**Background**

Security firms that guard business parks and campuses have too few people for night rounds. They want a driverless four-wheeled patrol robot for outdoor paths. It follows mapped routes, films, looks for heat and returns to its charger.

**Goals**

- Patrol for 8 hours on a charge at 1 m/s, with a top speed of 2 m/s.
- Climb 15 degree slopes and 50 mm kerbs, and turn round on a path 1.3 m wide.
- Film all round at all times. Also aim a zoom camera and a thermal camera in any direction, from 45 degrees below the horizon to 80 above, at 50 degrees/s round and 30 up and down.
- Hold position and aim without power.
- Stop on touching an obstacle at 0.1 m/s, and at the press of a button.
- Carry 5 kg of further sensors on top.

**Constraints**

- At most 650 mm wide, 1000 mm long and 1100 mm high; at most 110 kg with the further sensors.
- It carries our mapping lidar: 103 mm across, 82 mm high, with a central 1/4-20 thread and two dowel holes 88.9 mm apart. The lidar scans all round from at least 800 mm above the ground.
- 48 V supply, able to deliver 1200 W.
- Our docks touch two contacts 70 mm apart, 185 mm above the ground, and give 57.6 V at 15 A.
- IP55.
- 100 robots a year. Parts and labour under 9,000 dollars, without lidar and cameras.
- The maker is a mid-sized builder of special vehicles with an assembly hall and a paint line. Within reach are foundries, forges, moulders of plastic and rubber, extruders, printers, machine shops, sheet metal and welding shops, spring makers and board assemblers.

## Design

**Turning round on 1.3 m**

The narrow path decides the chassis. Steered front wheels on a 500 mm wheelbase, at 35 degrees of lock, put the turning centre 714 mm to the side. The outer front corner then sweeps a circle of about 2.5 m. So the wheels stay straight and the robot skids round. Its farthest corner, the bumper's end, lies 545 mm from the middle, which makes a circle of 1.1 m.

Skidding costs torque. I budget 80 kg for the robot but size the drives for 94 kg plus 5 kg of sensors, or 243 N a wheel. On dry paving a turn asks 0.8 x 243 N x 500/686 x 0.145 m = 21 N m of each wheel. The 15 degree slope asks only 99 x 9.81 x sin 15 x 0.145 / 4 = 9 N m. Each wheel gets a 250 W brushless motor of 0.8 N m on a 20 to 1 planetary gearbox: 0.8 x 20 x 0.9 = 14 N m rated, and 30 N m at peak. Turns therefore run above the rating for some seconds. A motor rated for them would be heavier and dearer for a tenth of the time. At 3000 rpm the 290 mm tyres give 2.3 m/s, and the 1.5 N m spring brake holds 30 N m at the wheel.

I don't hang the wheel on the gearbox's 14 mm shaft. The tyre's middle lies 59 mm outside the flange, so weight and skidding force together bend that shaft with 243 x 0.059 + 194 x 0.145 = 42 N m, or 158 MPa, reversed every turn at a keyway. A hub shaft in two 6005 bearings takes the load, and the gearbox gives torque only.

**Kerbs, and where the arms can go**

A rigid frame stands on three wheels on uneven paving and steers badly, so each wheel is sprung. The drives reach inward to 30 mm from the centreline, which leaves no room for links at axle height. Two equal arms, 110 mm long, sit above each drive. The damper stands on the lower arm and passes through the fork of the upper one. Its spring gives 14.5 N/mm x 17 mm = 247 N at rest. Through the lever of 77 to 110 mm and its lean of 8 degrees that is 171 N at the wheel, a quarter of the 70 kg that are sprung. The wheel moves 23 mm up and 17 mm down.

The lowest point is a pierced lip 90 mm up, or 67 mm with the springs fully in, so a 50 mm kerb passes. Climbing it asks 243 N x 0.11 m = 27 N m if the other axle doesn't push. That is inside the peak torque, but the grip needs the push.

**Eight hours of battery**

I estimate 225 W on patrol, and 235 W with the safety scanner that the nose needs. With a tenth kept back to reach the dock, 40 Ah would last only 51.2 V x 40 Ah x 0.9 / 235 W = 7.8 hours. So the battery has 45 Ah, for 8.8 hours when new. Lead-acid at 35 Wh/kg and half discharged would weigh over 100 kg. The 48 V lithium iron phosphate pack weighs 22.5 kg. It lies in a folded steel tub between the axles, where it keeps the robot steady. The 40 A main fuse passes 1.9 kW at 48 V.

The tub's end walls are also bulkheads for the arms. A second bulkhead stands 94 mm outside each. M8 screws clamp stainless sleeves between them, so the sleeves set the side play and the welding doesn't.

**Two things that want the highest place**

The lidar must see all round, and so must the aimed cameras. A moving head on top of the lidar's mast would hide part of its view or need a taller mast. I put the lidar and four fixed cameras on a mast of 101.6 mm square tube, and the head on its own neck 330 mm ahead. The lidar's window starts 886 mm up, above the head at any tilt. The price is that the mast hides about 23 degrees behind from each aimed camera, and about twice that at the height of the fixed cameras. The fixed cameras look there, and the robot can turn. The lidar has no guard: the six posts of a cage would each hide about 10 degrees of its scan. That leaves its window open to knocks.

Pan and tilt each use a stepper on a 50 to 1 worm. A belt would need a brake to hold its aim. The worm's lead angle of 3.8 degrees locks it. Half of the motor's 0.26 N m x 50 x 0.4 gives 2.6 N m. A camera 0.5 kg heavier at a pod's front asks 0.27 N m, and a 20 m/s wind on one pod about 0.3. When someone wrenches the head, the wheel slips on a tolerance ring at 6 N m and spares the teeth. The encoder's ring sits on the hub, so the position survives a slip. A slip ring under the hollow pan spindle lets the head turn without end.

**A feeler across the front**

The bumper's bar is 556 mm wide, so it covers the tyres. Fixed rigidly to two slides, it would jam when pushed at one end. It is pinned to one sprung rod and slides on the other's pin. After 6 of the 15 mm of travel a notch opens an inductive switch. The 9 mm left are 90 ms at 0.1 m/s. The robot creeps at that speed near anything its scanners see. At walking pace the bar is no protection. So a laser scanner low on the nose, safety-rated for outdoor use, must stop the drives before the robot reaches anyone at more than that creep. Its place on the nose has to be worked out, and its field from the braking distance. It adds cost and typically draws about 10 W, which the battery has in hand while it is new.

**What 100 a year and 9,000 dollars allow**

The cost aim rules out injection tools for the big shells. Shoulder, flare, deck and hood are vacuum formed in ABS over simple moulds and then routed, so their walls slope and their edges are round. Nose, tail and side covers are laser-cut and folded from 1.5 mm aluminium, which needs no tool. The frame is welded steel sheet. Arms and carriers are milled from 6061 plate: a casting would need a tool and still the same boring. Only the camera housing, at 400 a year, earns an injection mould, a plain two-plate one with 1 degree of draft. Crown, cowls and pod ends are sintered nylon, because their bosses and hollows would need costly moulds for 100 or 200 a year.

Battery, motors, drivers, computer, lidar and cameras are bought.

**Cables and access**

The cables of motors, rangers and mast each enter the body through a sealed cell or hole of their own. Motor leads hang in a bow between bulkhead and carrier, so the wheel's travel doesn't pull them. The bus and two camera leads cross the slip ring.

The frame is welded first and its pivots are drilled in line. Corners are built on the bench and hung on three screws each. Drivers, battery, power units and computer go in through the open top. Roof, deck, head and mast form one unit that four screws hold, so the same way is open for service. Nose, tail, bumper, side covers and wheels come last.

Without fixed points, each set of further sensors would need its own holes through the deck. So the roof plate has four M6 threads between head and mast, 180 mm apart across the robot and 80 mm along it. A sleeve in the deck leads to each, so that the screws clamp metal. While a thread is unused, a screw on a sealing washer closes it. In use, the washer goes under the sensor's foot and sealant on the screw's thread, because the sleeve has play in the deck.

**Check against the brief**

- Run time: 51.2 x 45 x 0.9 / 235 = 8.8 hours with the safety scanner on, but only from a new, warm battery. A tenth less capacity, by age or cold, misses the 8 hours. The battery has to be sized for its last year and for winter. The load is estimated; to be tested.
- Speed: met, 2.3 m/s.
- Slope: met, 9 N m of 14.
- Kerb: clearance met at 67 mm; climbing to be tested.
- Turning: met, 1.1 m, above rated torque for seconds.
- All-round film: four fixed cameras. Each needs a field of over 90 degrees, still to be specified; their overlap is to be tested.
- Aim: tilt met, -50 to +90 degrees; speeds met, 60 and 40 degrees/s. "Any direction" is missed behind the mast and the two antenna rods, and steeply downward: the robot's own deck blocks the view beyond about 44 degrees down straight ahead, 40 to the sides and 16 to the rear. Question to the buyer: is it enough that the robot turns to aim there? A cure needs a new layout of head and mast.
- Holding without power: position met, with brakes of 30 N m against 9 N m on the slope. The worms' 3.8 degrees lie under the 5.7 of friction at a coefficient of 0.1, but vibration lowers that; the aim's hold in wind is to be tested.
- Stop on touch, and by the button: to be tested. Touch is missed at tail and sides, which have no feeler when the robot backs into the dock or turns.
- Further sensors: met. The wheels are sized for 5 kg more, and four M6 threads in the roof plate hold them. In its two 62 mm strips beside the window, 50 N x 490 mm / 4 gives 7 MPa, of some 240 that 6061-T6 bears.
- Size: met, 573 x 874 x 932 mm.
- Mass: budget 80 kg. My running estimate is 94 kg, or 99 with sensors. I allow 3 kg more for the safety scanner, which raises the wheels' torques by a thirtieth, still inside the peak. At 102 kg it should stay under 110, but a larger battery takes from the 8 kg left; to be weighed.
- Lidar: met. Its window starts 886 mm up, nothing else stands as high, and thread and dowels fit.
- Supply: met, 1.9 kW.
- Dock: met, contacts at 185 mm height and 70 mm apart, on a 20 A inlet.
- IP55: to be tested.
- Cost: not costed. Folded sheet, formed shells and a single injection mould serve it; the safety scanner, typically some thousands of dollars, puts it at risk. Quotes must settle it.

**Open points**

Not yet in the model that follows:

- The safety scanner, and with it the protection of people at patrol speed: holds up the release.
- A sensing edge round tail and sides: holds it up too.

The release also waits for the buyer's answer on aiming, the battery's size and the costing.

design.py (build123d, millimetres) builds the pieces and their assembly, and ends with product, the parts list, where each made piece names the folder of its shop programs. Its other words: bodies: what moves as one, the first standing still; joins: how the copies of a body hold; joints: a tree, each at 0 in the pose drawn; stops: copies that meet at the end of a range; loops: pins that close a linkage; couples: gears, screws, belts and cables; rolls: how it runs on the floor; springs: their two ends; cables: drawn only; order: each copy with the way it comes from, and how far; show: about six seconds of the product at work; along: threaded on before the wire is fixed; carries: the load of its use; yearly: how many are made in a year; spec: the ratings, loads, sizes and flows of such a product; drives: what moves each axis; tools: tool points with their payload. Part 1 of 5:

FILE: design.py
"""Four-wheeled security patrol robot: skid steering, four sprung wheel drives, a pan-tilt camera head and a lidar mast. It faces -y."""

import functools
import math

from build123d import *


YEARLY = 100
BOTTOM = (Align.CENTER, Align.CENTER, Align.MIN)
TOP = (Align.CENTER, Align.CENTER, Align.MAX)
SIDES = (1, -1)  # the robot's left, then its right
ENDS = (-1, 1)  # front, then rear
CLEAR = {3: 3.4, 4: 4.5, 5: 5.5, 6: 6.6, 8: 9}  # clearance holes, ISO 273 medium
PITCH = {3: 0.5, 4: 0.7, 5: 0.8, 6: 1, 8: 1.25}
SINK, FLUSH = 2.24, 0.2  # a countersunk head across, in screw diameters, ISO 10642, and how far it lies under the face
PILOT = {2.9: 2.3, 3.5: 2.8, 4.2: 3.4}  # holes for thread-forming screws in plastic
THIN, SHEET, MAIN_T, PLATE, APRON_T, SLAB = 1.52, 1.9, 2.28, 3.04, 4.76, 6.35  # stock thicknesses
BEND_R, PLATE_R = 2, 3.5  # inside radii on the brake
TIGHT, SNUG = 0.02, 0.01  # interference of a pressed seat, and of a small bearing's or an inner ring's
EDGE = 0.3  # a broken edge
BOND = 0.04  # play of a seat that takes retaining compound
CLINCH = {4: (5.4, 7.9), 5: (6.4, 8.7)}  # self-clinching nuts: the hole in the sheet, and the body
WASHER = {5: (5.3, 10, 1)}  # ISO 7089
INCH = 25.4
DOWEL_D = 4  # ISO 2338 m6
DOWEL_SLOT = 5  # a worm bracket's second dowel stands in a slot
SPONGE, SPONGE_GAP = 3, 2  # a gasket as cut and as squeezed
PLUG_OVERSIZE = 1.1  # of a slit sealing plug: its hole squeezes it shut round the cables

# Running gear
TRACK, WHEELBASE = 470, 500
TYRE_D, TYRE_W, TREAD_GROOVE = 290, 66, 9
AXLE_Z = TYRE_D / 2
RIM_D, BEAD_D, RIM_W, BEAD_GRIP = 214, 203, 44, 0.15  # an 8 inch split rim
RIM_LIP, RIM_BORE, RIM_RELIEF, RIM_LAND = 4, 184, 197, 16
DISC_T, SPOKES, SPOKE_W, SPOKE_SPLAY = 9.53, 5, 9, 8
DISC_X = TRACK / 2 + RIM_W / 2
DISC_HUB_D, DISC_RING_D, WINDOW_R = 72, 180, 3
RIM_PCD, WHEEL_PCD, WHEEL_SPIGOT = 194, 48, 30
RIM_TAP = 12
VALVE_D, VALVE_Z, VALVE_SLOT, TUBE_WALL = 7, RIM_LIP + RIM_W / 2, 9.525, 1
WHEEL_PHASE = (10, 40, 25, 60)

# Hub carrier and wheel drive, measured outward from the gearbox's flange
CARRIER_X, CARRIER_T, CARRIER_PLATE = 176, 50.8, 22
CARRIER_SQUARE, CARRIER_BOSS, CARRIER_NECK = 64, 60, 43.5
CARRIER_WINDOW = (20, 44)
FLANGE_SQUARE, FLANGE_SPIGOT, FLANGE_PCD, DRIVE_SHAFT = 60, 50, 70, 14  # planetary gearbox, frame 60
HUB_BEARING = (25, 47, 12)  # 6005-2RS
HUB_SEAT, HUB_SPACER, HUB_THROAT, SPIGOT_DEEP = 8, 8, 41, 3.5
HUB_OUTER = HUB_SEAT + 2 * HUB_BEARING[2] + HUB_SPACER
BORE_CLIP = (49.5, 1.85, 1.75)  # DIN 472 47: groove, its width, the ring
SEAL = (30, 47, 7)  # DIN 3760 AS
HUB_FLANGE_D, HUB_FLANGE_T, HUB_POCKET, HUB_KEYED, HUB_TAIL = 61, 8, 20, 32, 4.5
HUB_FACE = DISC_X - CARRIER_X
KEY_W, KEY_L, KEY_FROM, KEY_OUT = 5, 20, 9, 9.3  # DIN 6885 A 5 x 5 x 20
SHAFT_CLIP = {25: (23.9, 1.3, 1.2), 20: (19, 1.3, 1.2), 12: (11.5, 1.1, 1)}  # DIN 471: groove, its width, the ring
GEAR_RATIO, GEARBOX_L, MOTOR_D, MOTOR_L, BRAKE_L, ENCODER_L = 20, 66, 70, 46, 22, 12

# Suspension: two equal arms above each drive and a coil-over damper
ARM_L, ARM_T, ARM_W, ARM_END_R = 110, 19.05, 91.5, 8
FORK_W, FORK_GAP, FORK_ROOT, FORK_R, ARM_TAPER = 74, 46, 36, 7, (12, 32)
PIVOT_X = CARRIER_X + CARRIER_PLATE / 2 - ARM_L
PIVOT_Z = (220, 295)
PIN_D, SLEEVE_D, SLEEVE_BORE, PIVOT_HOLE = 10, 12, 8.5, 8.2  # the forks turn on ISO 7379 shoulder screws; in the frame, M8 screws clamp sleeves
CARRIER_BUSH, ARM_BUSH, BUSH_L, BUSH_FLANGE = (PIN_D, 12, 18), (SLEEVE_D, 14, 20), 10, 1  # bore, outside and flange of the plain bushes
BUMP, DROOP = 12, 9  # the arms' swing: 23 mm up, 17 mm down
DAMPER_AT, DAMPER_L, DAMPER_LEAN, DAMPER_EYE = 77, 135, 8, 45.5
DAMPER_X = PIVOT_X + DAMPER_AT - DAMPER_L * math.sin(math.radians(DAMPER_LEAN))
DAMPER_Z = PIVOT_Z[0] + DAMPER_L * math.cos(math.radians(DAMPER_LEAN))
DAMPER_NOSE, SPRING_SEAT, SPRING_CUP = 90, 36, (40, 5)
ROD_EYE = (22, 14, 12.7)  # outside, width and bore: 26.1 across its corners, so the spring's 28 bore passes over it
COIL = {"wire": 4, "outer": 36, "active_coils": 5.5, "free_length": 92, "fitted_length": 75}  # 14.5 N/mm: 247 N carry a quarter of the 70 kg that are sprung

# Frame: welded steel sheet
BAY = 94  # between the two bulkheads of an axle, as the pivots' sleeves set it; an arm with its bushes is 0.5 shorter
INNER_Y, OUTER_Y = (WHEELBASE - BAY) / 2, (WHEELBASE + BAY) / 2
TUB_X, TUB_Z, TUB_L = 185, 112, 2 * (INNER_Y - MAIN_T)
FLOOR_Z = 385  # top of the main plate
FRAME_TOP = FLOOR_Z - MAIN_T
WELD_LAND = 5
LIP_W, LIP_Z, LIP_HOLES, LIP_PITCH = 160, 90, 5, 26  # the pierced lashing lip under the belly
KEEL, KEEL_WALL, KEEL_R, KEEL_Z, KEEL_VENT = 38.1, 1.5, 3, 144, 5
APRON_W, APRON_L, APRON_Z, APRON_WINDOW = 208, 72, 128, (70, 36, 8)
HATCH = (300, 370)
GROMMET_D, BUSH_HOLE, TUB_DRAIN = 25, 12.7, (0, 184)
CELLS, CELL_D = [(0, 4.5), (-7, -3), (7, -3), (0, -7.5)], (9.5, 5, 5, 5)  # a grommet seals one cable in each cell
GROMMET_X, GROMMET_Z, FLOOR_GROMMET = 38, 330, (40, 318)
BULKHEAD_GROMMETS = [(k * GROMMET_X, GROMMET_Z) for k in (-1, 0, 1)]
OUTER_X, OUTER_Z, OUTER_WEB, OUTER_FLANGE, OUTER_NECK, OUTER_WINDOW = 154, 117, 99, 22, 328, (110, 170, 15)
POSTS = [(x * side, y) for x, y in ((145, -250), (110, 240)) for side in SIDES]
POST_D, POST_TAP, POST_PILOT = 19.05, 18, (10, 6)
STUDS = [(x * side, y) for x, y in ((60, -338), (160, -130), (160, 130), (100, 314)) for side in SIDES]
STUD_L = 40

# Body: the plan's left half from nose to tail, and each shell as (inset, height) from its rim
PLAN = [(85, -410), (166, -372), (230, -262), (230, 285), (175, 385)]
WALL, SHELL_R = 3, 8
WAIST_Z, DECK_Z, BAND_IN = FLOOR_Z + STUD_L + WALL, 556, 5.5
SHOULDER = [(0, 372), (0.8, 389), (50, WAIST_Z)]
FLARE = [(BAND_IN, 507.8), (BAND_IN + 2, 475), (50, WAIST_Z)]
DECK = [(-0.5, 499), (0.3, 514), (45, DECK_Z)]
WAIST_IN, WAIST_R, WAIST_NOTCH = 80, 20, 28  # the battery and its saddle pass
FLOOR_IN = 4.8  # the main plate's edge
RIM_SEAL_W, RIM_SQUEEZE, BAND_SEAL_IN, BAND_SQUEEZE = 7, 1.95, 14, 2.9  # a good quarter of each seal's height
SKIRT_Z, CHIN_Z, WRAP_TOP = 320, 125, 377
WRAP_DROP = 12  # unscrewed, a wrap drops so far and slides out under the shoulder
ARCH = [(55, CHIN_Z - 1), (55, 285), (85, SKIRT_Z)]  # along the corner facet, and up
TAIL_ARCH = [(26, CHIN_Z - 1), (26, 285), (58, SKIRT_Z)]
TAB_END, TAB_L, TAB_HOLE, TAB_PITCH = 30, 30, 21, {-1: 90, 1: 240}
SIDE_SCREWS = (50, 205)  # from the seam
CHIN_Y, CHIN_PITCH = OUTER_Y + PLATE + APRON_L - 10, 44  # where the wraps are screwed to the aprons
STRIP_Z, STRIP_H, STRIP_T = 501, 10, 3
PLATE_Z, FRONT_PLATE, FRONT_WINDOW, PANE_T = 274, (160, 44), (140, 28), 2
HEADLAMP_T = 14
RANGER_Z, RANGER_D, RANGER_AT, TAIL_RANGER_X = 163, 18, 28, 135
RANGER_L, RANGER_SKEW, RANGER_ROLL = 62, 60, 9  # out of its corner facet a nose ranger looks straight ahead, and 8 degrees up over the bumper
WEDGE_D, WEDGE_WALL, WEDGE_L = 25.4, 3.175, 24  # its two seats; the length is on the axis
DEPTH_Z, DEPTH_PANE, DEPTH_HOLES = 453, (72, 24), (-24, 0, 24)
LAMP_Z, LAMP, LAMP_Y = 487, (88, 17, 5), (-38, 76)
STOP_AT, MIC_AT = (533, 160), (533, -157)  # height and y on the deck's left slope
DISPLAY_X, DISPLAY_Y, DISPLAY_Z, DISPLAY_S, DISPLAY_T = 263, 215, 430, 55, 24
DISPLAY_SCREWS, DISPLAY_FOOT_Z = (-7, 7), 406
DISPLAY_HOLES, DISPLAY_PLATE, DISPLAY_PLATE_AT = [*((u, -3, 4) for u in DISPLAY_SCREWS), (0, 9, 13.5)], (90, 30, 4), 6
SWITCH_AT, CHARGE_Z, CHARGE_PITCH, CHARGE_SCREWS = (-90, 300), 185, 70, 130  # on the tail

# Side covers between the wheels
COVER_X, COVER_TOP, COVER_LOW, COVER_HALF = 258, 303, 158, (102, 62)
TONGUE_X, TONGUE_W, COVER_WING, COVER_FLANGE = 243, 70, 62, 18
COVER_SCREWS, TONGUE_SCREW_X = (-70, 70), 168
VENT, VENT_PITCH, VENT_ROWS = (28, 26), (44, 22), (3, 2, 3, 2, 1)
FAN, FAN_T, FAN_PITCH, FAN_BORE, FAN_Z, FAN_GUARD_T, FAN_MAT = 80, 25, 71.5, 76, 232, 10, (78, 2.5, 7.5)
FILTER, FILTER_T = (116, 118, 6), 10

# Bumper
BAR_L, BAR, BAR_WALL, BAR_Y, BAR_Z = 556, 15.875, 2.1, -448, 138
BAR_R, BAR_FACE, BAR_FACE_R = 3, 5, 2
LINK, LINK_TIP, LINK_PIN, LINK_SLOT = (200, 18), (420, 5), 10, 8  # the tapered rib behind the bar that the rods are pinned to
SPRING_PIN, PIN_PLAY = (4, 16, 0.8), 0.3  # ISO 8752: diameter, length, wall
ROD_X, ROD_D, ROD_NOSE, ROD_COLLAR, ROD_SHOULDER, BUMPER_TRAVEL = 66, 12, 16, 20, 14, 15
ROD_TIP, ROD_FORK, ROD_PLAY = 3, (3.5, 21), 0.12  # the fork's width, and its floor behind the bar
GUIDE_Y, GUIDE, GUIDE_SCREWS = -364, (44, 42, 33), [(-15, 10), (15, 10)]
GUIDE_SWITCH, ROD_NOTCH = 32, (10, 30)  # from the guide's front face
SWITCH_GAP, NOTCH_DEEP, ROD_WASHER = 0.6, 4, (12.1, 18, 1)  # DIN 988
BUMPER_COIL = {"wire": 1.4, "outer": 18, "active_coils": 5, "free_length": 44, "fitted_length": 32}  # 18 N at rest, 40 N at the stop

# Battery and trays
BATTERY, BATTERY_PLUG, BATTERY_BUS, CRADLE_W, CRADLE_H = (250, 330, 175), (-100, 142), (100, -142), 160, 26
PAD_T, PAD, PAD_Y, PAD_SQUEEZE = 5, (150, 24, 3), 100, 1
BATTERY_Z = TUB_Z + 2 * SHEET + PAD_T
SADDLE_Z = BATTERY_Z + BATTERY[2] + PAD_T - PAD_SQUEEZE + PLATE
SADDLE_L, SADDLE_X, SADDLE_FOOT = 230, 127, 21
SADDLE_SCREWS = [(140 * side, y) for y in (-90, 90) for side in SIDES]
DRIVER, DRIVER_Y, DRIVER_Z, DRIVER_PITCH = (100, 76, 28), 112, 232, 84
TRAY, BUFFER = (260, 420), 15
TRAY_Z = FLOOR_Z + BUFFER + PLATE
BUFFERS = [(110 * side, 194 * end) for end in ENDS for side in SIDES]
EAR, EAR_T = 6, 2
SOCKET_D, SOCKET_H, SOCKET_PITCH = 11, 6, 17
POWER_UNITS = {  # centre on the saddle, size, and the grid of sockets
    "Fuse block": ((-55, 72), (90, 50, 30), (4, 2)),
    "Contactor": ((65, 72), (56, 50, 40), (3, 2)),
    "Safety relay": ((-50, 11), (110, 44, 36), (6, 2)),
    "Brake battery": ((72, 11), (76, 66, 40), (1, 1)),
    "Converter 24 V": ((-62, -62), (76, 74, 30), (3, 1)),
    "Converter 12 V": ((62, -62), (76, 74, 30), (3, 1)),
}
TRAY_UNITS = {
    "Computer": ((0, 20), (200, 130, 50), (10, 1)),
    "Network switch": ((-62, 150), (108, 64, 28), (6, 2)),
    "Router": ((68, 150), (90, 64, 26), (4, 1)),
    "Recorder": ((58, -168), (84, 64, 34), (1, 1)),
    "Inertial unit": ((0, 101), (36, 24, 20), (1, 1)),
}
TRAY_FAN, TRAY_WINDOW = (70, -90), (160, 90, 15)
BOARD_T, BOARD_R, BOARD_POST = 1.6, 2, 8
CONTROLLER, CONTROLLER_AT, CONTROLLER_HOLES = (120, 100), (-60, -125), (110, 90)
CONTROLLER_PLUGS = {
    **{name: (-40 + 16 * k, 41) for k, name in enumerate(("supply", "drivers", "safety", "fans", "computer", "tail rangers"))},
    **{name: (-40 + 16 * k, -41) for k, name in enumerate(("right lamps", "strip", "headlamp", "nose rangers", "pan board", "left lamps"))},
    "charge": (54, 0),
}
AXIS_BOARD, AXIS_BOARD_HOLES = (60, 60), (52, 52)
AXIS_PLUGS = {"bus in": (-9, -24), "bus out": (9, -24), "motor": (-24, -2), "encoder": (0, 24)}

# Deck fittings
ROOF_Z = DECK_Z - WALL  # top of the plate that carries head and mast
ROOF_W, ROOF_ENDS, ROOF_WINDOW, ROOF_NOTCH = 244, (-264, 254), (120, -125, 55), (150, 195)
HEAD_Y, MAST_Y = -200, 130
HOOD_D, HOOD_RIM, HOOD_LIP, HOOD_TOP, HOOD_FLAT = 276, 565, 574, 601, 58
PLINTH_D, PLINTH_PCD, PLINTH_SLOTS, PLINTH_T, PLINTH_H = 260, 230, 18, 3, 19
NECK_HOLE, NECK_SEAL = 99, (92.2, 106, 6)
SCANNER_D, SCANNER_Y, SCANNER_Z, SCANNER_H, SCANNER_PCD, SCANNER_TAP = 72, -92, 576, 42, 50, 8
SPEAKER_D, SPEAKER_Y, SPEAKER_H, SPEAKER_GAP, SPEAKER_GROMMET = 57, 87, 17, 6, (40, 95)  # it faces down, clear of the plinth's floor
DECK_SLEEVE, TOP_WASHER = (6.4, 14, WALL), (6.4, 19, 1.6)  # the screws of top and mast clamp metal, not the deck
ANTENNAS, ANTENNA_D, ANTENNA_H, ANTENNA_STUD = [(150 * side, 150) for side in SIDES], 20, 182, 16
ROOF_EARS = [(*POSTS[0], 28), (*ANTENNAS[0], 32)]  # what each pair of ears reaches to, and its width
SENSOR_HOLES = [(90 * side, 40 * end) for end in ENDS for side in SIDES]  # M6 threads in the roof for further sensors
BOX, BOX_Y, BOX_TAPER, BOX_FOOT = (150, 120, 114), 260, 7, 26
BOX_SCREWS = [(52 * side, BOX_Y + y) for y in (-37, 37) for side in SIDES]
GNSS_AT, GNSS_H = (34, 290), 54
CABLE_HOLE = 30
PAN_BOARD_AT = (72, -170)
AIR_SENSOR, AIR_SENSOR_Y, AIR_SENSOR_PITCH = (70, 40, 50), 234, 50

# Mast
MAST, MAST_WALL, MAST_R, MAST_TOP = 101.6, 3.175, 12.7, 762
MAST_FOOT, MAST_PCD, MAST_SCREW_Z = 114, 96, 752
MAST_SCREWS = [(side * x, end) for end, x in zip(ENDS, (33, 16)) for side in SIDES]  # the rear pair lies between the lower cameras
MAST_DRAINS, MAST_DRAIN_D, MAST_CABLE_PCD, NETWORK_D = (-30, 30), 5, 14, 4.5  # drains just over the weld at the back, and the five network cables
CROWN_FLAT, CROWN_DIAGONAL, CROWN_TOP, CROWN_T, CROWN_SPIGOT = 62, 70, 840, 4, 22
EYE_W, EYE_L, EYE_UP, EYE_DOWN, EYE_CHIN, EYE_R, EYE_WALL, DRAFT = 69, 58, 38, 58, 22, 4, 2.5, 1
EYE_Z = {-45: 815, -135: 815, 45: 808, 135: 808}  # by bearing; the rear pair sits lower
EYE_SCREWS, EYE_CAMERA = [(12 * side, -27) for side in SIDES], 44
EYE_SIDE_SCREW = (18, 32)  # above the lens's axis, and out from the plate
EYE_BACK, EYE_CABLE, EYE_DRAIN, CABLE_SEAL_L = 3, 16, 5, 8
HEAT_PAD, HEAT_GAP = (EYE_CABLE, 40, 2), 1.5  # between a camera and its plate
SEAT_T, SEAT_R, SEAT_PCD = 9.53, 62, 76
SEAT_GASKET = (88, 98, SPONGE)
LIDAR_D, LIDAR_BASE, LIDAR_H, LIDAR_DOWELS = 103, 37, 82, 88.9
LIDAR_CABLE, DOWEL_DEEP, DOWEL_PILOT, DOWEL_PILOT_DEEP = 24, 5.5, 3.8, 6.5
LIDAR_DOWEL = (5 / 32 * INCH, 3 / 8 * INCH)  # ASME B18.8.2, for the lidar's holes of 0.16 inch

# Worm drive of pan and of tilt: z along the wheel's axis from the bracket's foot, x along the worm
MODULE, WHEEL_TEETH, WORM_PITCH_D, BACKLASH = 0.8, 50, 12, 0.04
WORM_LEAD = math.pi * MODULE
WORM_D = WORM_PITCH_D + 2 * MODULE
WORM_ROOT = WORM_PITCH_D - 2.5 * MODULE
LEAD_ANGLE = math.degrees(math.atan(MODULE / WORM_PITCH_D))
CENTRES = (MODULE * WHEEL_TEETH + WORM_PITCH_D) / 2
WORM_Z, WHEEL_W, WHEEL_HUB, WHEEL_NOSE, WHEEL_SCREW_Z = 25.5, 8, 30, 23.5, 14
WHEEL_SEAT, WHEEL_COLLAR = 25, 27.5  # the collar lies in the bracket's slot until the shaft comes
WHEEL_BORE, WHEEL_PILOT, WHEEL_PLAY = 27, 2, 0.04  # behind its pilot, the tolerance ring fills the room between the wheel and its seat
WORM_THREAD, WORM_HUB, WORM_SCREW_X = 8, (12.5, 21), 16
WORM_BEARING, WORM_TAP, WORM_WASHER = (6, 19, 6), 8, (3.2, 9, 0.8)  # 626-2RS; it takes the thrust both ways
BRACKET_X, BRACKET_Y, BRACKET_T, BRACKET_SLOT = (-30, 27), (-47, 27), 6, 28
BRACKET_WALL, BRACKET_H, MOTOR_WALL_Y, PIER_Y = 22, 46, -5, (-38, 15)
PIER_H, PIER_STEP = 38, -14
BRACKET_SCREWS = [(-21, 21), (21, 21), (-12, -41), (12, -41)]
BRACKET_DOWELS, BRACKET_DOWEL_L = [(16 * side, -CENTRES) for side in SIDES], 12  # under the worm: they fix the centre distance
BRACKET_WAY, PIER_BORE, DRIVER_HOLE = 12.7, 15, 6.5
READER_X, READER_Y, READER_Z, READER_PITCH, READER_TAP = -26, 4, 34.5, 10, 7
NEMA, NEMA_L, NEMA_PITCH, NEMA_PILOT, NEMA_SHAFT = 42.3, 34, 31, 22, 24  # NEMA 17
RING_D, RING_H, RING_HUB = 39, 12, (33, 5)
SHAFT_D, SHAFT_BORE, SHAFT_FLAT = 20, BUSH_HOLE, 0.6

# Slip ring under the pan spindle, in the pan bracket's frame
CAPSULE, CAPSULE_FLANGE, CAPSULE_STUB, CAPSULE_PCD = (22, 26), (44.5, 2.4), (7.8, 9), 35  # diameters and lengths
CAPSULE_PLATE, CAPSULE_PLATE_Y, CAPSULE_POSTS, CAPSULE_POST_L, COUPLING_L = (48, 64, 6), 8, [(15 * side, 34) for side in SIDES], 50, 5

# Pan-tilt head
PAN, TILT = 2 * 360 / WHEEL_TEETH, 3 * 360 / WHEEL_TEETH
TILT_RANGE = (-50, 90)
NECK_D, NECK_TOP, NECK_SPIGOT, NECK_BORE, NECK_PCD = 96, 648, 48, 36, 84
NECK_Z, NECK_WAIST = ROOF_Z - SLAB, (60, 25, 48)  # the waist's diameter and heights
PAN_BEARING, TILT_BEARING = (20, 42, 12), (20, 32, 7)  # 6004-2RS and 6804-2RS
PAN_SEAT = NECK_TOP - 8
YOKE_Z, YOKE_W, YOKE_H, YOKE_T, YOKE_L, YOKE_R = 657, 95.25, 88.9, 9.525, 140, 16
YOKE_IN = YOKE_W / 2 - YOKE_T
CAP_T, CAP_PCD, CAP_NOSE, CAP_SPIGOT = 8, 68, 26, 3
SPINDLE_L = 157
TILT_Z = 714
COWL_T, COWL_GAP, COWL_POST, COWL_SCREWS = 2.5, 0.3, 6, [(48, 24), (62, 4)]  # from the tilt axis; with the pods pointing up, a driver reaches all of them
POD_X, POD, POD_WALL, POD_R, POD_FRONT, POD_REAR = 93, 82.55, 3.175, 22.2, 56, 64
BEZEL_T, LID_T, POD_WINDOW, POD_RAIL = 6, 4, 70, 33
POD_SPIGOT = 5
POD_HUB_D, POD_HUB_T, POD_HUB_PCD, POD_HOLE = 38, 7, 31, 24
POD_HUB_X = POD_X - POD / 2 + POD_WALL
TILT_SHAFT_L = 2 * 62
SHAFT_WINDOW = (20, 26, 9.6)  # middle, length, width
CAMERA_SCREWS, CAMERA_FOOT, CAMERA_W, CAMERA_PLUG = (-22, 22), 28, 50, (10, 12, 6)
CAMERA_L = {"Zoom": 84, "Thermal": 58}
HEAT_BLOCK, POD_PAD = (50, 31.75, 9.525), (50, 30, 4)  # from a camera's outer flank to its tube: 5 W drop 4 K


def beside(points, distance, closed=False):
    """The polyline that runs at a distance to the left of the given one."""
    corners = [Vector(*p) for p in points]
    normals = [(b - a).normalized().rotate(Axis.Z, 90) for a, b in zip(corners, corners[1:] + corners[:closed])]
    before = [normals[-1 if closed else 0]] + normals
    after = normals + [normals[-1]]
    return [tuple(p + (m + n) * (distance / (1 + m.dot(n))))[:2] for p, m, n in zip(corners, before, after)]


def plan(inset):
    """The body's outline seen from above, counter-clockwise from the nose."""
    return beside(PLAN + [(-x, y) for x, y in reversed(PLAN)], inset, closed=True)


def folded(points, thickness, radius=BEND_R):
    """Section of a bent sheet: one face follows the points, and the metal lies to their left."""
    corners = [Vector(*p) for p in points]
    lefts = [(b - a).cross(c - b).Z > 0 for a, b, c in zip(corners, corners[1:], corners[2:])]
    back = beside(points, thickness)
    with BuildSketch() as section:
        Polygon(*points, *reversed(back), align=None)
        for front, rear, left in zip(points[1:], back[1:], lefts):
            for corner, outside in ((front, left), (rear, not left)):
                fillet(section.vertices().sort_by_distance(corner)[0], radius + thickness * outside)
    return section.sketch


def half_section(points):
    """Sketch of a round piece from its (radius, z) corners."""
    with BuildSketch(Plane.XZ) as section:
        Polygon(*points, align=None)
    return section.sketch


def ring_groove(outside, root, low, high):
    """What a grooving tool takes from a round piece."""
    return revolve(half_section([(root / 2, low), (outside, low), (outside, high), (root / 2, high)]), mode=Mode.PRIVATE)


@functools.cache
def shell_body(rows, wall=0):
    """The faceted body of a formed shell, with round edges; with a wall, the room inside it. It runs on past the rim."""
    up = math.copysign(1, rows[-1][1] - rows[0][1])
    rim, crease, top = (Vector(*row) for row in rows)
    line = [tuple(p)[:2] for p in (rim + (rim - crease).normalized() * SHELL_R, crease, top, top + Vector(SHELL_R, 0))]
    with BuildPart() as body:
        for inset, z in beside(line, -up * SHELL_R)[:3]:
            with BuildSketch(Plane.XY.offset(z)):
                Polygon(*plan(inset), align=None)
        loft(ruled=True)
        offset(amount=SHELL_R - wall, kind=Kind.ARC)
    return body.part


def on_shell(rows, z, along, facet="left"):
    """The plane that lies on a shell at height z: on the left or right side at y = along, or on the nose at x = along. Its z points outward."""
    (i0, z0), (i1, z1) = sorted(next(pair for pair in zip(rows, rows[1:]) if (pair[0][1] - z) * (pair[1][1] - z) <= 0), key=lambda row: row[1])
    lean = (i1 - i0) / (z1 - z0)
    inset = i0 + lean * (z - z0)
    if facet == "nose":
        return Plane((along, PLAN[0][1] + inset, z), x_dir=(1, 0, 0), z_dir=(0, -1, lean))
    side = 1 if facet == "left" else -1
    return Plane((side * (PLAN[2][0] - inset), along, z), x_dir=(0, side, 0), z_dir=(side, 0, lean))


def on_corner(end, side, along, z):
    """The plane on the outside of a wrap's corner facet, measured along it from the nose or tail. Its x runs toward the wheel, its z points outward."""
    outline = plan(BAND_IN)
    a, b = (Vector(side * x, y, z) for x, y in ((outline[1], outline[2]) if end < 0 else (outline[4], outline[3])))
    run = (b - a).normalized()
    return Plane(a + run * along, x_dir=run, z_dir=run.rotate(Axis.Z, 90 * end * side))


def on_wrap(end, x, z):
    """The plane on the outside of the nose or the tail."""
    return Plane((x, (PLAN[0][1] + BAND_IN) if end < 0 else (PLAN[-1][1] - BAND_IN), z), x_dir=(-end, 0, 0), z_dir=(0, end, 0))


def circle(diameter, count, start=0):
    """Points at even steps on a pitch circle."""
    return [(diameter / 2 * math.cos(a), diameter / 2 * math.sin(a)) for a in (math.radians(start + 360 * k / count) for k in range(count))]


def grid(width, length):
    return [(side * width / 2, end * length / 2) for end in ENDS for side in SIDES]


def at_height(points, z):
    return [(x, y, z) for x, y in points]


def ears(units):
    """Screw places of the bought units on a tray."""
    return [(x + side * (size[0] / 2 + EAR), y) for (x, y), size, _ in units.values() for side in SIDES]


def tab_screws(end):
    """Screw places of a wrap's upper flanges under the main plate."""
    x = PLAN[2][0] - BAND_IN - TAB_HOLE
    y = on_wrap(end, 0, 0).origin.Y - end * TAB_HOLE
    return [(side * TAB_PITCH[end] / 2, y) for side in SIDES] + [(side * x, end * at) for at in SIDE_SCREWS for side in SIDES]


# Shells and covers


def formed_shell(rows):
    """A vacuum-formed shell, trimmed at its rim."""
    rows = tuple(rows)
    with BuildPart() as shell:
        add(shell_body(rows))
        add(shell_body(rows, WALL), mode=Mode.SUBTRACT)
        split(bisect_by=Plane.XY.offset(rows[0][1]), keep=Keep.TOP if rows[-1][1] > rows[0][1] else Keep.BOTTOM)
    return shell.part


def waist_openings():
    """What is routed out of both flanges of the waist: the way for the frame, and the screw holes"""
    with BuildSketch(Plane.XY.offset(WAIST_Z)) as openings:
        Polygon(*plan(WAIST_IN), align=None)
        fillet(openings.vertices(), WAIST_R)
        with Locations(*POSTS[:2]):
            Circle(WAIST_NOTCH / 2)
        with Locations(*STUDS):
            Circle(CLEAR[5] / 2)
    return openings.sketch


DISPLAY_FOOT = on_shell(SHOULDER, DISPLAY_FOOT_Z, DISPLAY_Y)
LAMPS = [on_shell(FLARE, LAMP_Z, y, facet) for y in LAMP_Y for facet in ("left", "right")]
DEPTH_FACE = on_shell(FLARE, DEPTH_Z, 0, "nose")
STOP_FACE, MIC_FACE = on_shell(DECK, *STOP_AT), on_shell(DECK, *MIC_AT)
STRIP_FEED = on_shell(DECK, STRIP_Z + STRIP_H - 1.5, 0, "nose")
SHOULDER_HOLES = [(DISPLAY_FOOT.shift_origin(DISPLAY_FOOT.from_local_coords((u, v))), d) for u, v, d in DISPLAY_HOLES]
FLARE_HOLES = [*((lamp, 8) for lamp in LAMPS), *((DEPTH_FACE.shift_origin(DEPTH_FACE.from_local_coords((u, 0))), 16) for u in DEPTH_HOLES)]
DECK_HOLES = [(STOP_FACE, 16.5), (MIC_FACE, 8), (STRIP_FEED, 4)]
MAST_BOLTS = [(x, MAST_Y + y) for x, y in circle(MAST_PCD, 4, 45)]
DECK_GROMMETS = [(0, HEAD_Y + SCANNER_Y), (SPEAKER_GROMMET[0], HEAD_Y + SPEAKER_GROMMET[1]), (0, BOX_Y + 25)]
DECK_OPENINGS = [
    ((0, HEAD_Y), NECK_HOLE),
    ((0, MAST_Y), CABLE_HOLE),
    *((at, GROMMET_D) for at in DECK_GROMMETS),
    *((at, DECK_SLEEVE[1] + 1) for at in POSTS + MAST_BOLTS + SENSOR_HOLES),
    *(((x, HEAD_Y + y), CLEAR[4]) for x, y in circle(PLINTH_PCD, 4, 45)),
    *(((x, HEAD_Y + SCANNER_Y + y), CLEAR[3]) for x, y in circle(SCANNER_PCD, 3, -90)),
    *((at, CLEAR[4]) for at in BOX_SCREWS),
    *(((side * AIR_SENSOR_PITCH / 2, AIR_SENSOR_Y), CLEAR[4]) for side in SIDES),
    *((at, 16.5) for at in ANTENNAS),
]


def make_shoulder():
    with BuildPart() as shoulder:
        add(formed_shell(SHOULDER))
        extrude(waist_openings(), amount=2 * WALL, both=True, mode=Mode.SUBTRACT)
        for face, d in SHOULDER_HOLES:
            with Locations(face):
                Hole(d / 2, WALL + 1)
    return shoulder.part


def make_flare():
    with BuildPart() as flare:
        add(formed_shell(FLARE))
        extrude(waist_openings(), amount=2 * WALL, both=True, mode=Mode.SUBTRACT)
        for face, d in FLARE_HOLES:
            with Locations(face):
                Hole(d / 2, WALL + 1)
    return flare.part


def make_deck():
    with BuildPart() as deck:
        add(formed_shell(DECK))
        with BuildSketch(Plane.XY.offset(DECK_Z)):
            for at, d in DECK_OPENINGS:
                with Locations(at):
                    Circle(d / 2)
        extrude(amount=-WALL - 1, mode=Mode.SUBTRACT)
        for face, d in DECK_HOLES:
            with Locations(face):
                Hole(d / 2, WALL + 0.5)
    return deck.part


def hood_body(wall=0):
    """The hood's dome, about the pan axis; with a wall, the room under it."""
    rim, draft = HOOD_D / 2, 0.6
    line = beside([(rim + draft, HOOD_RIM - 9), (rim - draft, HOOD_LIP), (HOOD_FLAT + 14, HOOD_TOP), (0, HOOD_TOP)], wall)
    with BuildPart() as body:
        with BuildSketch(Plane.XZ):
            with BuildLine():
                FilletPolyline(line, radius=[SHELL_R - wall, 70 - wall])
                Polyline(line[-1], (0, line[0][1]), line[0])
            make_face()
        revolve()
    return body.part


def make_hood():
    with BuildPart() as hood:
        add(hood_body())
        add(hood_body(WALL), mode=Mode.SUBTRACT)
        split(bisect_by=Plane.XY.offset(HOOD_RIM))
        with Locations((0, 0, HOOD_TOP)):
            Hole(NECK_HOLE / 2, HOOD_TOP - HOOD_RIM)
            with Locations((0, SCANNER_Y)):
                Hole(SCANNER_D / 2 + 1, HOOD_TOP - HOOD_RIM)
    return hood.part


def make_plinth():
    """The dark ring under the hood; its slots drain it and let the speaker's sound out."""
    with BuildPart() as plinth:
        with Locations((0, 0, DECK_Z)):
            Cylinder(PLINTH_D / 2, PLINTH_H, align=BOTTOM)
            with Locations((0, 0, PLINTH_T)):
                Cylinder(PLINTH_D / 2 - 5, PLINTH_H, align=BOTTOM, mode=Mode.SUBTRACT)
        add(hood_body(WALL + 0.1), mode=Mode.INTERSECT)
        with Locations((0, 0, DECK_Z + PLINTH_T)):
            with PolarLocations(PLINTH_D / 2, PLINTH_SLOTS):
                Box(14, 9, 4, align=BOTTOM, mode=Mode.SUBTRACT)
        with Locations((0, 0, DECK_Z)):  # bosses, and the posts of scanner and speaker
            with Locations(*circle(PLINTH_PCD, 4, 45)):
                Cylinder(5.5, 16, align=BOTTOM)
                Hole(PILOT[4.2] / 2, 16)
            with Locations((0, SCANNER_Y)):
                with Locations(*circle(SCANNER_PCD, 3, -90)):
                    Cylinder(6, SCANNER_Z - DECK_Z, align=BOTTOM)
                    Hole(CLEAR[3] / 2 + 0.2, SCANNER_Z - DECK_Z)
            with Locations((0, SPEAKER_Y, PLINTH_T)):
                with Locations(*circle(SPEAKER_D + 2, 3, 90)):
                    Cylinder(4.5, SPEAKER_GAP + 2, align=BOTTOM)
                with Locations((0, 0, SPEAKER_GAP)):
                    Cylinder(SPEAKER_D / 2 + 0.3, 2, align=BOTTOM, mode=Mode.SUBTRACT)
            with Locations((0, SCANNER_Y), SPEAKER_GROMMET):
                Hole(GROMMET_D / 2 + 4, PLINTH_T)
            Hole(NECK_SEAL[1] / 2 + 0.5, PLINTH_T)
    return plinth.part


def wrap(end):
    """Wall of the lower body round the nose (end -1) or the tail, with its wheel arches and screw flanges."""
    outline, seam = plan(BAND_IN), 0.5 * end
    x = outline[2][0]
    path = [(-x, seam), *outline[-3:], *outline[:3], (x, seam)] if end < 0 else [(x, seam), *outline[3:7], (-x, seam)]
    reach = abs(on_wrap(end, 0, 0).origin.Y) - CHIN_Y + 10
    upper = folded([(0, WRAP_TOP), (0, FRAME_TOP), (-TAB_L, FRAME_TOP)], THIN)
    lower = folded([(-reach, APRON_Z - APRON_T - THIN), (0, APRON_Z - APRON_T - THIN), (0, CHIN_Z + 5)], THIN)
    middle = Plane(on_wrap(end, 0, 0).origin, x_dir=(0, end, 0), z_dir=(end, 0, 0))
    with BuildPart() as wall:
        extrude(Plane.XY.offset(CHIN_Z + 3) * folded(path, THIN), amount=WRAP_TOP - CHIN_Z - 3, dir=(0, 0, 1))
        for side in SIDES:
            facet = on_corner(end, side, 0, 0)
            arch = ARCH if end < 0 else TAIL_ARCH
            with BuildSketch(Plane(facet.origin, x_dir=facet.x_dir, z_dir=facet.x_dir.cross(Vector(0, 0, 1)))):
                Polygon(*arch, (100, SKIRT_Z), (100, CHIN_Z - 1), align=None)
            extrude(amount=2 * THIN, both=True, mode=Mode.SUBTRACT)
            with Locations((side * (x + 1), 0, SKIRT_Z)):
                Box(2 * (x + 1 - abs(facet.from_local_coords((90, 0)).X)), 2 * WHEELBASE, SKIRT_Z, align=TOP, mode=Mode.SUBTRACT)
            near, far = SIDE_SCREWS
            extrude(Plane((side * x, end * (near + far) / 2, 0), x_dir=(side, 0, 0), z_dir=(0, -side, 0)) * upper, amount=(far - near) / 2 + TAB_END, both=True)
        extrude(middle * upper, amount=TAB_PITCH[end] / 2 + TAB_END, both=True)
        extrude(middle * lower, amount=CHIN_PITCH / 2 + 12, both=True)
        with Locations(*at_height(tab_screws(end), FRAME_TOP), *[(side * CHIN_PITCH / 2, end * CHIN_Y, APRON_Z - APRON_T) for side in SIDES]):
            Hole(CLEAR[5] / 2, 2 * THIN)
    return wall.part


def ranger_face(side):
    """The corner facet under a nose ranger, turned about its normal so that the ranger looks a little up."""
    facet = on_corner(-1, side, RANGER_AT, RANGER_Z)
    return Plane(facet.origin, x_dir=facet.x_dir.rotate(Axis((0, 0, 0), facet.z_dir), -side * RANGER_ROLL), z_dir=facet.z_dir)


RANGER_FACES = [ranger_face(side) for side in SIDES]
TAIL_RANGERS = [on_wrap(1, side * TAIL_RANGER_X, RANGER_Z) for side in SIDES]
SKEW_WALL = THIN / math.cos(math.radians(RANGER_SKEW))  # the nose's sheet, along a ranger's axis


def make_ranger_seat():
    """A mitred ring. One on each side of the sheet squares it up for the ranger's flange and nut."""
    with BuildPart() as seat:
        Cylinder(WEDGE_D / 2, 2 * WEDGE_L)
        Hole(WEDGE_D / 2 - WEDGE_WALL)
        split(bisect_by=Plane.XY.rotated((0, RANGER_SKEW, 0)))
    return seat.part


def make_nose():
    with BuildPart() as nose:
        add(wrap(-1))
        with BuildSketch(on_wrap(-1, 0, PLATE_Z)):
            RectangleRounded(*FRONT_WINDOW, 6)
        extrude(amount=-THIN, mode=Mode.SUBTRACT)
        skew = math.radians(RANGER_SKEW)
        for face in RANGER_FACES:
            with BuildSketch(face):
                with Locations((THIN * math.tan(skew) / 2, 0)):
                    SlotOverall((RANGER_D + 0.4) / math.cos(skew) + THIN * math.tan(skew), RANGER_D + 0.4)
            extrude(amount=-THIN, mode=Mode.SUBTRACT)
        with BuildSketch(on_wrap(-1, 0, CHIN_Z)):  # notches for the bumper's rods
            with GridLocations(2 * ROD_X, 0, 2, 1):
                SlotCenterPoint((0, 0), (0, BAR_Z + WRAP_DROP - CHIN_Z), ROD_NOSE + 3)
        extrude(amount=-THIN, mode=Mode.SUBTRACT)
    return nose.part


def make_tail():
    with BuildPart() as tail:
        add(wrap(1))
        with Locations(*TAIL_RANGERS):
            Hole(RANGER_D / 2 + 0.2, THIN)
        with Locations(on_wrap(1, *SWITCH_AT)):
            Hole(22.4 / 2, THIN)
        with Locations(on_wrap(1, 0, CHARGE_Z)):
            with GridLocations(CHARGE_PITCH, 0, 2, 1):
                Hole(11, THIN)
            with GridLocations(CHARGE_SCREWS, 0, 2, 1):
                Hole(CLEAR[4] / 2, THIN)
    return tail.part


def make_side_cover():
    """Air box between the wheels, drawn on the left side."""
    low, top = COVER_LOW, COVER_TOP
    profile = [
        (TONGUE_SCREW_X - 12, TUB_Z - THIN), (TONGUE_X, TUB_Z - THIN), (TONGUE_X, low), (COVER_X, low),
        (COVER_X, top), (TUB_X + THIN, top), (TUB_X + THIN, top + COVER_FLANGE),
    ]
    bend = BEND_R + THIN
    slope = Vector(0, COVER_HALF[0] - COVER_HALF[1], top - low).normalized()
    with BuildPart() as cover:
        extrude(Plane.XZ * folded(profile, THIN), amount=COVER_HALF[0], both=True)
        knee, neck = low + bend + 3, top - bend - 3
        edge = lambda z: COVER_HALF[1] + slope.Y / slope.Z * (z - low) - bend / slope.Z
        half = [(TONGUE_W / 2, 0), (TONGUE_W / 2, knee), (edge(knee), knee), (edge(neck), neck), (edge(neck), top + COVER_FLANGE)]
        with BuildSketch(Plane.YZ):
            Polygon(*half, *[(-y, z) for y, z in reversed(half)], align=None)
        extrude(amount=COVER_X, mode=Mode.INTERSECT)
        wing = folded([(0, -bend - 1), (0, 0), (-COVER_WING, 0)], THIN)
        root = Plane(Vector(COVER_X, COVER_HALF[1], low) + slope * 22, x_dir=(1, 0, 0), z_dir=slope)
        left = extrude(root * wing, amount=(top - low) / slope.Z - 50, dir=slope)
        mirror(left, about=Plane.XZ)
        with BuildSketch(Plane.YZ.offset(COVER_X)):
            for row, count in enumerate(VENT_ROWS):
                with Locations((0, top - 28 - row * VENT_PITCH[1])):
                    with GridLocations(VENT_PITCH[0], 0, count, 1):
                        Polygon((VENT[0] / 2, 0), (0, VENT[1] / 2), (-VENT[0] / 2, 0), (0, -VENT[1] / 2))
        extrude(amount=-THIN, mode=Mode.SUBTRACT)
        with Locations(*[Plane((TUB_X, y, top + COVER_FLANGE - 8), z_dir=(1, 0, 0)) for y in COVER_SCREWS], (TONGUE_SCREW_X, 0, TUB_Z)):
            Hole(CLEAR[4] / 2, 2 * THIN)
    return cover.part


def pane(size, radius):
    with BuildPart() as sheet:
        with BuildSketch():
            RectangleRounded(*size, radius)
        extrude(amount=PANE_T)
    return sheet.part


def make_front_plate():
    return pane(FRONT_PLATE, 10)


def make_depth_window():
    return pane(DEPTH_PANE, 5)


def make_filter():
    """Open-cell foam behind the vents"""
    with BuildPart() as foam:
        with BuildSketch():
            RectangleRounded(*FILTER)
        extrude(amount=FILTER_T)
    return foam.part


def make_display_case():
    """Stands out from the left shoulder; the lit face looks forward."""
    half, face = DISPLAY_S / 2, Plane.XZ.offset(-DISPLAY_Y)
    root = [DISPLAY_FOOT.from_local_coords((0, v)) for v in (-15, 19)]
    with BuildPart() as case:
        with BuildSketch(face):
            with Locations((DISPLAY_X, DISPLAY_Z)):
                RectangleRounded(DISPLAY_S, DISPLAY_S, 8)
        extrude(amount=DISPLAY_T / 2, both=True)
        with BuildSketch(face) as arm:
            Polygon(
                (root[0].X, root[0].Z), (DISPLAY_X - half + 2, DISPLAY_Z - half), (DISPLAY_X - half + 2, DISPLAY_Z + half + 3),
                (DISPLAY_X - half - 16, DISPLAY_Z + half + 3), (root[1].X, root[1].Z), align=None,
            )
            fillet(arm.vertices().sort_by(Axis.Y)[-2:], 6)
        extrude(amount=DISPLAY_T / 2 + 2, both=True)
        with BuildSketch(face.offset(DISPLAY_T / 2)):
            with Locations((DISPLAY_X + 1, DISPLAY_Z)):
                RectangleRounded(44.6, 46.6, 4)
        extrude(amount=-DISPLAY_T + 3, mode=Mode.SUBTRACT)
        with BuildSketch(face.offset(DISPLAY_T / 2 - 6)):  # ledges under the display
            with Locations((DISPLAY_X + 1, DISPLAY_Z)):
                with GridLocations(0, 42, 1, 2):
                    Rectangle(36, 5)
        extrude(amount=-DISPLAY_T + 8)
        for hole, d in SHOULDER_HOLES[:2]:
            with Locations(hole):
                Hole(PILOT[3.5] / 2, 13)
        with Locations(SHOULDER_HOLES[2][0]):
            CounterBoreHole(4, SHOULDER_HOLES[2][1] / 2, 2, 26)
        with Locations((DISPLAY_X - half - 6, DISPLAY_Y + 1, DISPLAY_Z)):  # cable room
            Box(36, 14, 18, mode=Mode.SUBTRACT)
    return case.part


def make_display_plate():
    """Spreads a knock on the display over the shoulder's inside"""
    with BuildPart() as plate:
        with BuildSketch():
            with Locations((0, DISPLAY_PLATE_AT)):
                RectangleRounded(*DISPLAY_PLATE)
            *screws, (u, v, _) = DISPLAY_HOLES
            for *at, d in [*screws, (u, v, BUSH_HOLE)]:
                with Locations(tuple(at)):
                    Circle(d / 2, mode=Mode.SUBTRACT)
        extrude(amount=SHEET)
    return plate.part


def box_body(wall=0):
    width, length, height = BOX
    with BuildPart() as body:
        for z, inset in ((0, 0), (BOX_FOOT, 0), (height - 12, BOX_TAPER - 3), (height - wall, BOX_TAPER + 5 - wall / 2)):
            with BuildSketch(Plane.XY.offset(z)):
                RectangleRounded(width - 2 * (inset + wall), length - 2 * (inset + wall), 14 - wall)
        loft(ruled=True)
    return body.part


def make_sensor_box():
    """Louvred box for the air sensor behind the mast; the satellite antenna stands on it."""
    width, _, height = BOX
    with BuildPart() as box:
        add(box_body())
        add(box_body(WALL), mode=Mode.SUBTRACT)
        with Locations(*[(x, y - BOX_Y) for x, y in BOX_SCREWS]):  # screw columns
            Cylinder(5, height - 1, align=BOTTOM)
            Hole(PILOT[4.2] / 2, 16)
        with BuildSketch(Plane.YZ):
            with Locations((0, BOX_FOOT + 16)):
                with GridLocations(11, 0, 6, 1):
                    SlotOverall(26, 5, rotation=90)
        extrude(amount=width, both=True, mode=Mode.SUBTRACT)
        with Locations((GNSS_AT[0], GNSS_AT[1] - BOX_Y, height)):
            Hole(16.5 / 2, WALL + 1)
    return box.part


# Mast


def make_mast_tube():
    length = MAST_TOP - SPONGE_GAP - DECK_Z - SLAB
    with BuildPart() as tube:
        with BuildSketch():
            RectangleRounded(MAST, MAST, MAST_R)
            RectangleRounded(MAST - 2 * MAST_WALL, MAST - 2 * MAST_WALL, MAST_R - MAST_WALL, mode=Mode.SUBTRACT)
        extrude(amount=length)
        with Locations(*[Plane((x, end * MAST / 2, MAST_SCREW_Z - DECK_Z - SLAB), z_dir=(0, end, 0)) for x, end in MAST_SCREWS]):
            Hole(CLEAR[4] / 2, MAST_WALL)
        with Locations(*[Plane((x, MAST / 2, MAST_DRAIN_D), z_dir=(0, 1, 0)) for x in MAST_DRAINS]):
            Hole(MAST_DRAIN_D / 2, MAST_WALL)
    return tube.part


def make_mast_foot():
    with BuildPart() as foot:
        with BuildSketch():
            RectangleRounded(MAST_FOOT, MAST_FOOT, MAST_R + 6)
            Circle(CABLE_HOLE / 2, mode=Mode.SUBTRACT)
            with Locations(*circle(MAST_PCD, 4, 45)):
                Circle(CLEAR[6] / 2, mode=Mode.SUBTRACT)
        extrude(amount=SLAB)
    return foot.part


def make_mast_gasket():
    """Between the mast's tube and the crown"""
    return tube_gasket(MAST, MAST_R, MAST_WALL)


def make_seat_gasket():
    """Closed-cell sponge in the crown's top, round all its holes"""
    return sleeve(*SEAT_GASKET, 0)


EYES = [
    Plane((0, 0, z), x_dir=Vector(0, 1, 0).rotate(Axis.Z, angle), z_dir=Vector(1, 0, 0).rotate(Axis.Z, angle)).offset(CROWN_DIAGONAL)
    for angle, z in EYE_Z.items()
]

def make_crown():
    """Eight-sided camera carrier; its spigot plugs into the mast."""
    spigot = MAST - 2 * MAST_WALL - 0.5
    with BuildPart() as crown:
        with BuildSketch(Plane.XY.offset(MAST_TOP)):
            Rectangle(2 * CROWN_FLAT, 2 * CROWN_FLAT)
            Rectangle(2 * CROWN_DIAGONAL, 2 * CROWN_DIAGONAL, rotation=45, mode=Mode.INTERSECT)
        extrude(amount=CROWN_TOP - MAST_TOP)
        chamfer(crown.edges().group_by(Axis.Z)[0], 3)
        with BuildSketch(Plane.XY.offset(MAST_TOP)):
            RectangleRounded(spigot, spigot, MAST_R - MAST_WALL)
        extrude(amount=-CROWN_SPIGOT)
        chamfer(crown.edges().group_by(Axis.Z)[0], 1)
        with BuildSketch(Plane.XY.offset(MAST_TOP + CROWN_T + 1)):  # the hollow and its bosses
            Rectangle(2 * (CROWN_FLAT - WALL), 2 * (CROWN_FLAT - WALL))
            Rectangle(2 * (CROWN_DIAGONAL - WALL), 2 * (CROWN_DIAGONAL - WALL), rotation=45, mode=Mode.INTERSECT)
        extrude(amount=CROWN_TOP - MAST_TOP - 2 * CROWN_T - 1, mode=Mode.SUBTRACT)
        with BuildSketch(Plane.XY.offset(MAST_TOP)):
            RectangleRounded(spigot - 2 * WALL, spigot - 2 * WALL, MAST_R - MAST_WALL - WALL)
        extrude(amount=CROWN_SPIGOT, both=True, mode=Mode.SUBTRACT)
        with Locations(*[Plane((x, end * spigot / 2, MAST_SCREW_Z), z_dir=(0, end, 0)) for x, end in MAST_SCREWS]):
            Cylinder(5.5, 13, align=TOP)
            Hole(PILOT[4.2] / 2, 11)
        with Locations(*EYES):
            Cylinder(EYE_CABLE / 2 + WALL, CABLE_SEAL_L, align=TOP)
            Hole(EYE_CABLE / 2, CABLE_SEAL_L)
            with Locations(*EYE_SCREWS):
                Cylinder(4.5, 14, align=TOP)
                Hole(PILOT[3.5] / 2, 12)
        with Locations((0, 0, CROWN_TOP)):
            with Locations(*circle(SEAT_PCD, 4, 45)):
                Hole(CLEAR[4] / 2, 6)
            Hole(8, 6)
            with Locations((0, LIDAR_CABLE)):
                Hole(EYE_CABLE / 2, 6)
        with BuildSketch(Plane.XY.offset(CROWN_TOP)):  # the gasket's groove
            Circle(SEAT_GASKET[1] / 2 + 0.5)
            Circle(SEAT_GASKET[0] / 2 - 0.5, mode=Mode.SUBTRACT)
        extrude(amount=-SPONGE_GAP, mode=Mode.SUBTRACT)
    return crown.part


def housing_body(wall=0):
    """The camera housing's outside; with a wall, the room in it. z points outward from the crown, y up."""
    with BuildPart() as body:
        with BuildSketch():
            with Locations((0, (EYE_UP - EYE_DOWN) / 2)):
                Rectangle(EYE_W - 2 * wall, EYE_UP + EYE_DOWN - 2 * wall)
        extrude(amount=EYE_L - wall, taper=DRAFT)
        chamfer(body.edges().group_by(Axis.Z)[-1].sort_by(Axis.Y)[0], EYE_CHIN - 0.6 * wall)
        fillet([e for e in body.edges() if e.center().Z > 1], EYE_R - wall)
    return body.part


def housing_moulding():
    taper = EYE_L * math.tan(math.radians(DRAFT)) / 2
    with BuildPart() as housing:
        add(housing_body())
        add(housing_body(EYE_WALL), mode=Mode.SUBTRACT)
        with Locations(*EYE_SCREWS):  # screw columns
            Cone(5.4, 5.5 + taper, EYE_L - 1, align=BOTTOM)
            with Locations((0, 0, EYE_BACK)):
                Cone(3.6, 3.7 + taper, EYE_L - EYE_BACK, align=BOTTOM, mode=Mode.SUBTRACT)
            Hole(2, EYE_BACK)
        roots = [e for e in housing.edges().filter_by(GeomType.CIRCLE) if e.is_closed and e.is_interior]
        fillet(roots, 0.7)
        with Locations((0, 0, EYE_L)):
            Hole(EYE_CAMERA / 2 + 0.2, EYE_WALL)
    return housing.part


EYE_SIDE_X = EYE_W / 2 - (EYE_SIDE_SCREW[1] - 2.5) * math.tan(math.radians(DRAFT))  # where a screw's head bears on the drafted wall
EYE_SIDES = [Plane((side * EYE_SIDE_X, *EYE_SIDE_SCREW), z_dir=(side, 0, 0)) for side in SIDES]


def make_camera_housing():
    """A moulded cap; a screw in each side holds the camera, and the camera plate closes it."""
    with BuildPart() as housing:
        add(housing_moulding())
        with Locations(*EYE_SIDES):
            Hole(CLEAR[3] / 2, EYE_WALL + 1)
    return housing.part


def make_camera_plate():
    """Back of a camera housing; it takes the camera's heat, and its notch drains the housing"""
    with BuildPart() as plate:
        with BuildSketch():
            with Locations((0, (EYE_UP - EYE_DOWN) / 2)):
                RectangleRounded(EYE_W, EYE_UP + EYE_DOWN, EYE_R)
            Circle(EYE_CABLE / 2, mode=Mode.SUBTRACT)
            with Locations(*EYE_SCREWS):
                Circle(2, mode=Mode.SUBTRACT)
            with Locations((0, -EYE_DOWN)):
                SlotOverall(2 * EYE_DRAIN, EYE_DRAIN, rotation=90, mode=Mode.SUBTRACT)
        extrude(amount=SHEET)
    return plate.part


def make_lidar_seat():
    with BuildPart() as seat:
        with BuildSketch() as outline:
            RegularPolygon(SEAT_R + 1, 6)
            fillet(outline.vertices(), 7)
        extrude(amount=SEAT_T)
        with Locations((0, 0, SEAT_T)):  # the lidar's face: one 1/4-20 screw, two dowels
            Hole(CLEAR[6] / 2)
            with Locations((0, LIDAR_CABLE)):
                Hole(EYE_CABLE / 2)
            with GridLocations(0, LIDAR_DOWELS, 1, 2):
                Hole((LIDAR_DOWEL[0] - TIGHT) / 2, DOWEL_DEEP)
                Hole(DOWEL_PILOT / 2, DOWEL_PILOT_DEEP)
            with Locations(*circle(SEAT_PCD, 4, 45)):
                Hole(2)
    return seat.part


# Pan-tilt head

NECK_H = NECK_TOP - NECK_Z
NECK_OUTSIDE = [
    (NECK_SPIGOT / 2 - 0.51, 0), (NECK_SPIGOT / 2 - 0.01, 0.5), (NECK_SPIGOT / 2 - 0.01, SLAB), (NECK_D / 2 - 0.5, SLAB),
    (NECK_D / 2, SLAB + 0.5), (NECK_D / 2, NECK_H - 1), (NECK_D / 2 - 1, NECK_H),
]
PAN_SEAT_R = (PAN_BEARING[1] - TIGHT) / 2
NECK_LOWER_SEAT = [(PAN_SEAT_R + 0.5, 0), (PAN_SEAT_R, 0.5), (PAN_SEAT_R, PAN_BEARING[2]), (NECK_BORE / 2, PAN_BEARING[2])]
NECK_UPPER_SEAT = [
    (SEAL[1] / 2 + 0.5, NECK_H), (SEAL[1] / 2, NECK_H - 0.5), (SEAL[1] / 2, NECK_H - SEAL[2] - 0.5), (PAN_SEAT_R + 0.5, NECK_H - SEAL[2] - 0.5),
    (PAN_SEAT_R, NECK_H - SEAL[2] - 1), (PAN_SEAT_R, PAN_SEAT - NECK_Z - PAN_BEARING[2]), (NECK_BORE / 2, PAN_SEAT - NECK_Z - PAN_BEARING[2]),
]
NECK_TAP = 14


def make_neck():
    with BuildPart() as neck:
        revolve(half_section(NECK_OUTSIDE + NECK_UPPER_SEAT + NECK_LOWER_SEAT[::-1]))
        add(ring_groove(NECK_D, *NECK_WAIST), mode=Mode.SUBTRACT)
        with Locations(*at_height(circle(NECK_PCD, 3, 180), SLAB)):
            Hole(2.5, NECK_TAP)
    return neck.part


CAP_H = YOKE_Z - PAN_SEAT
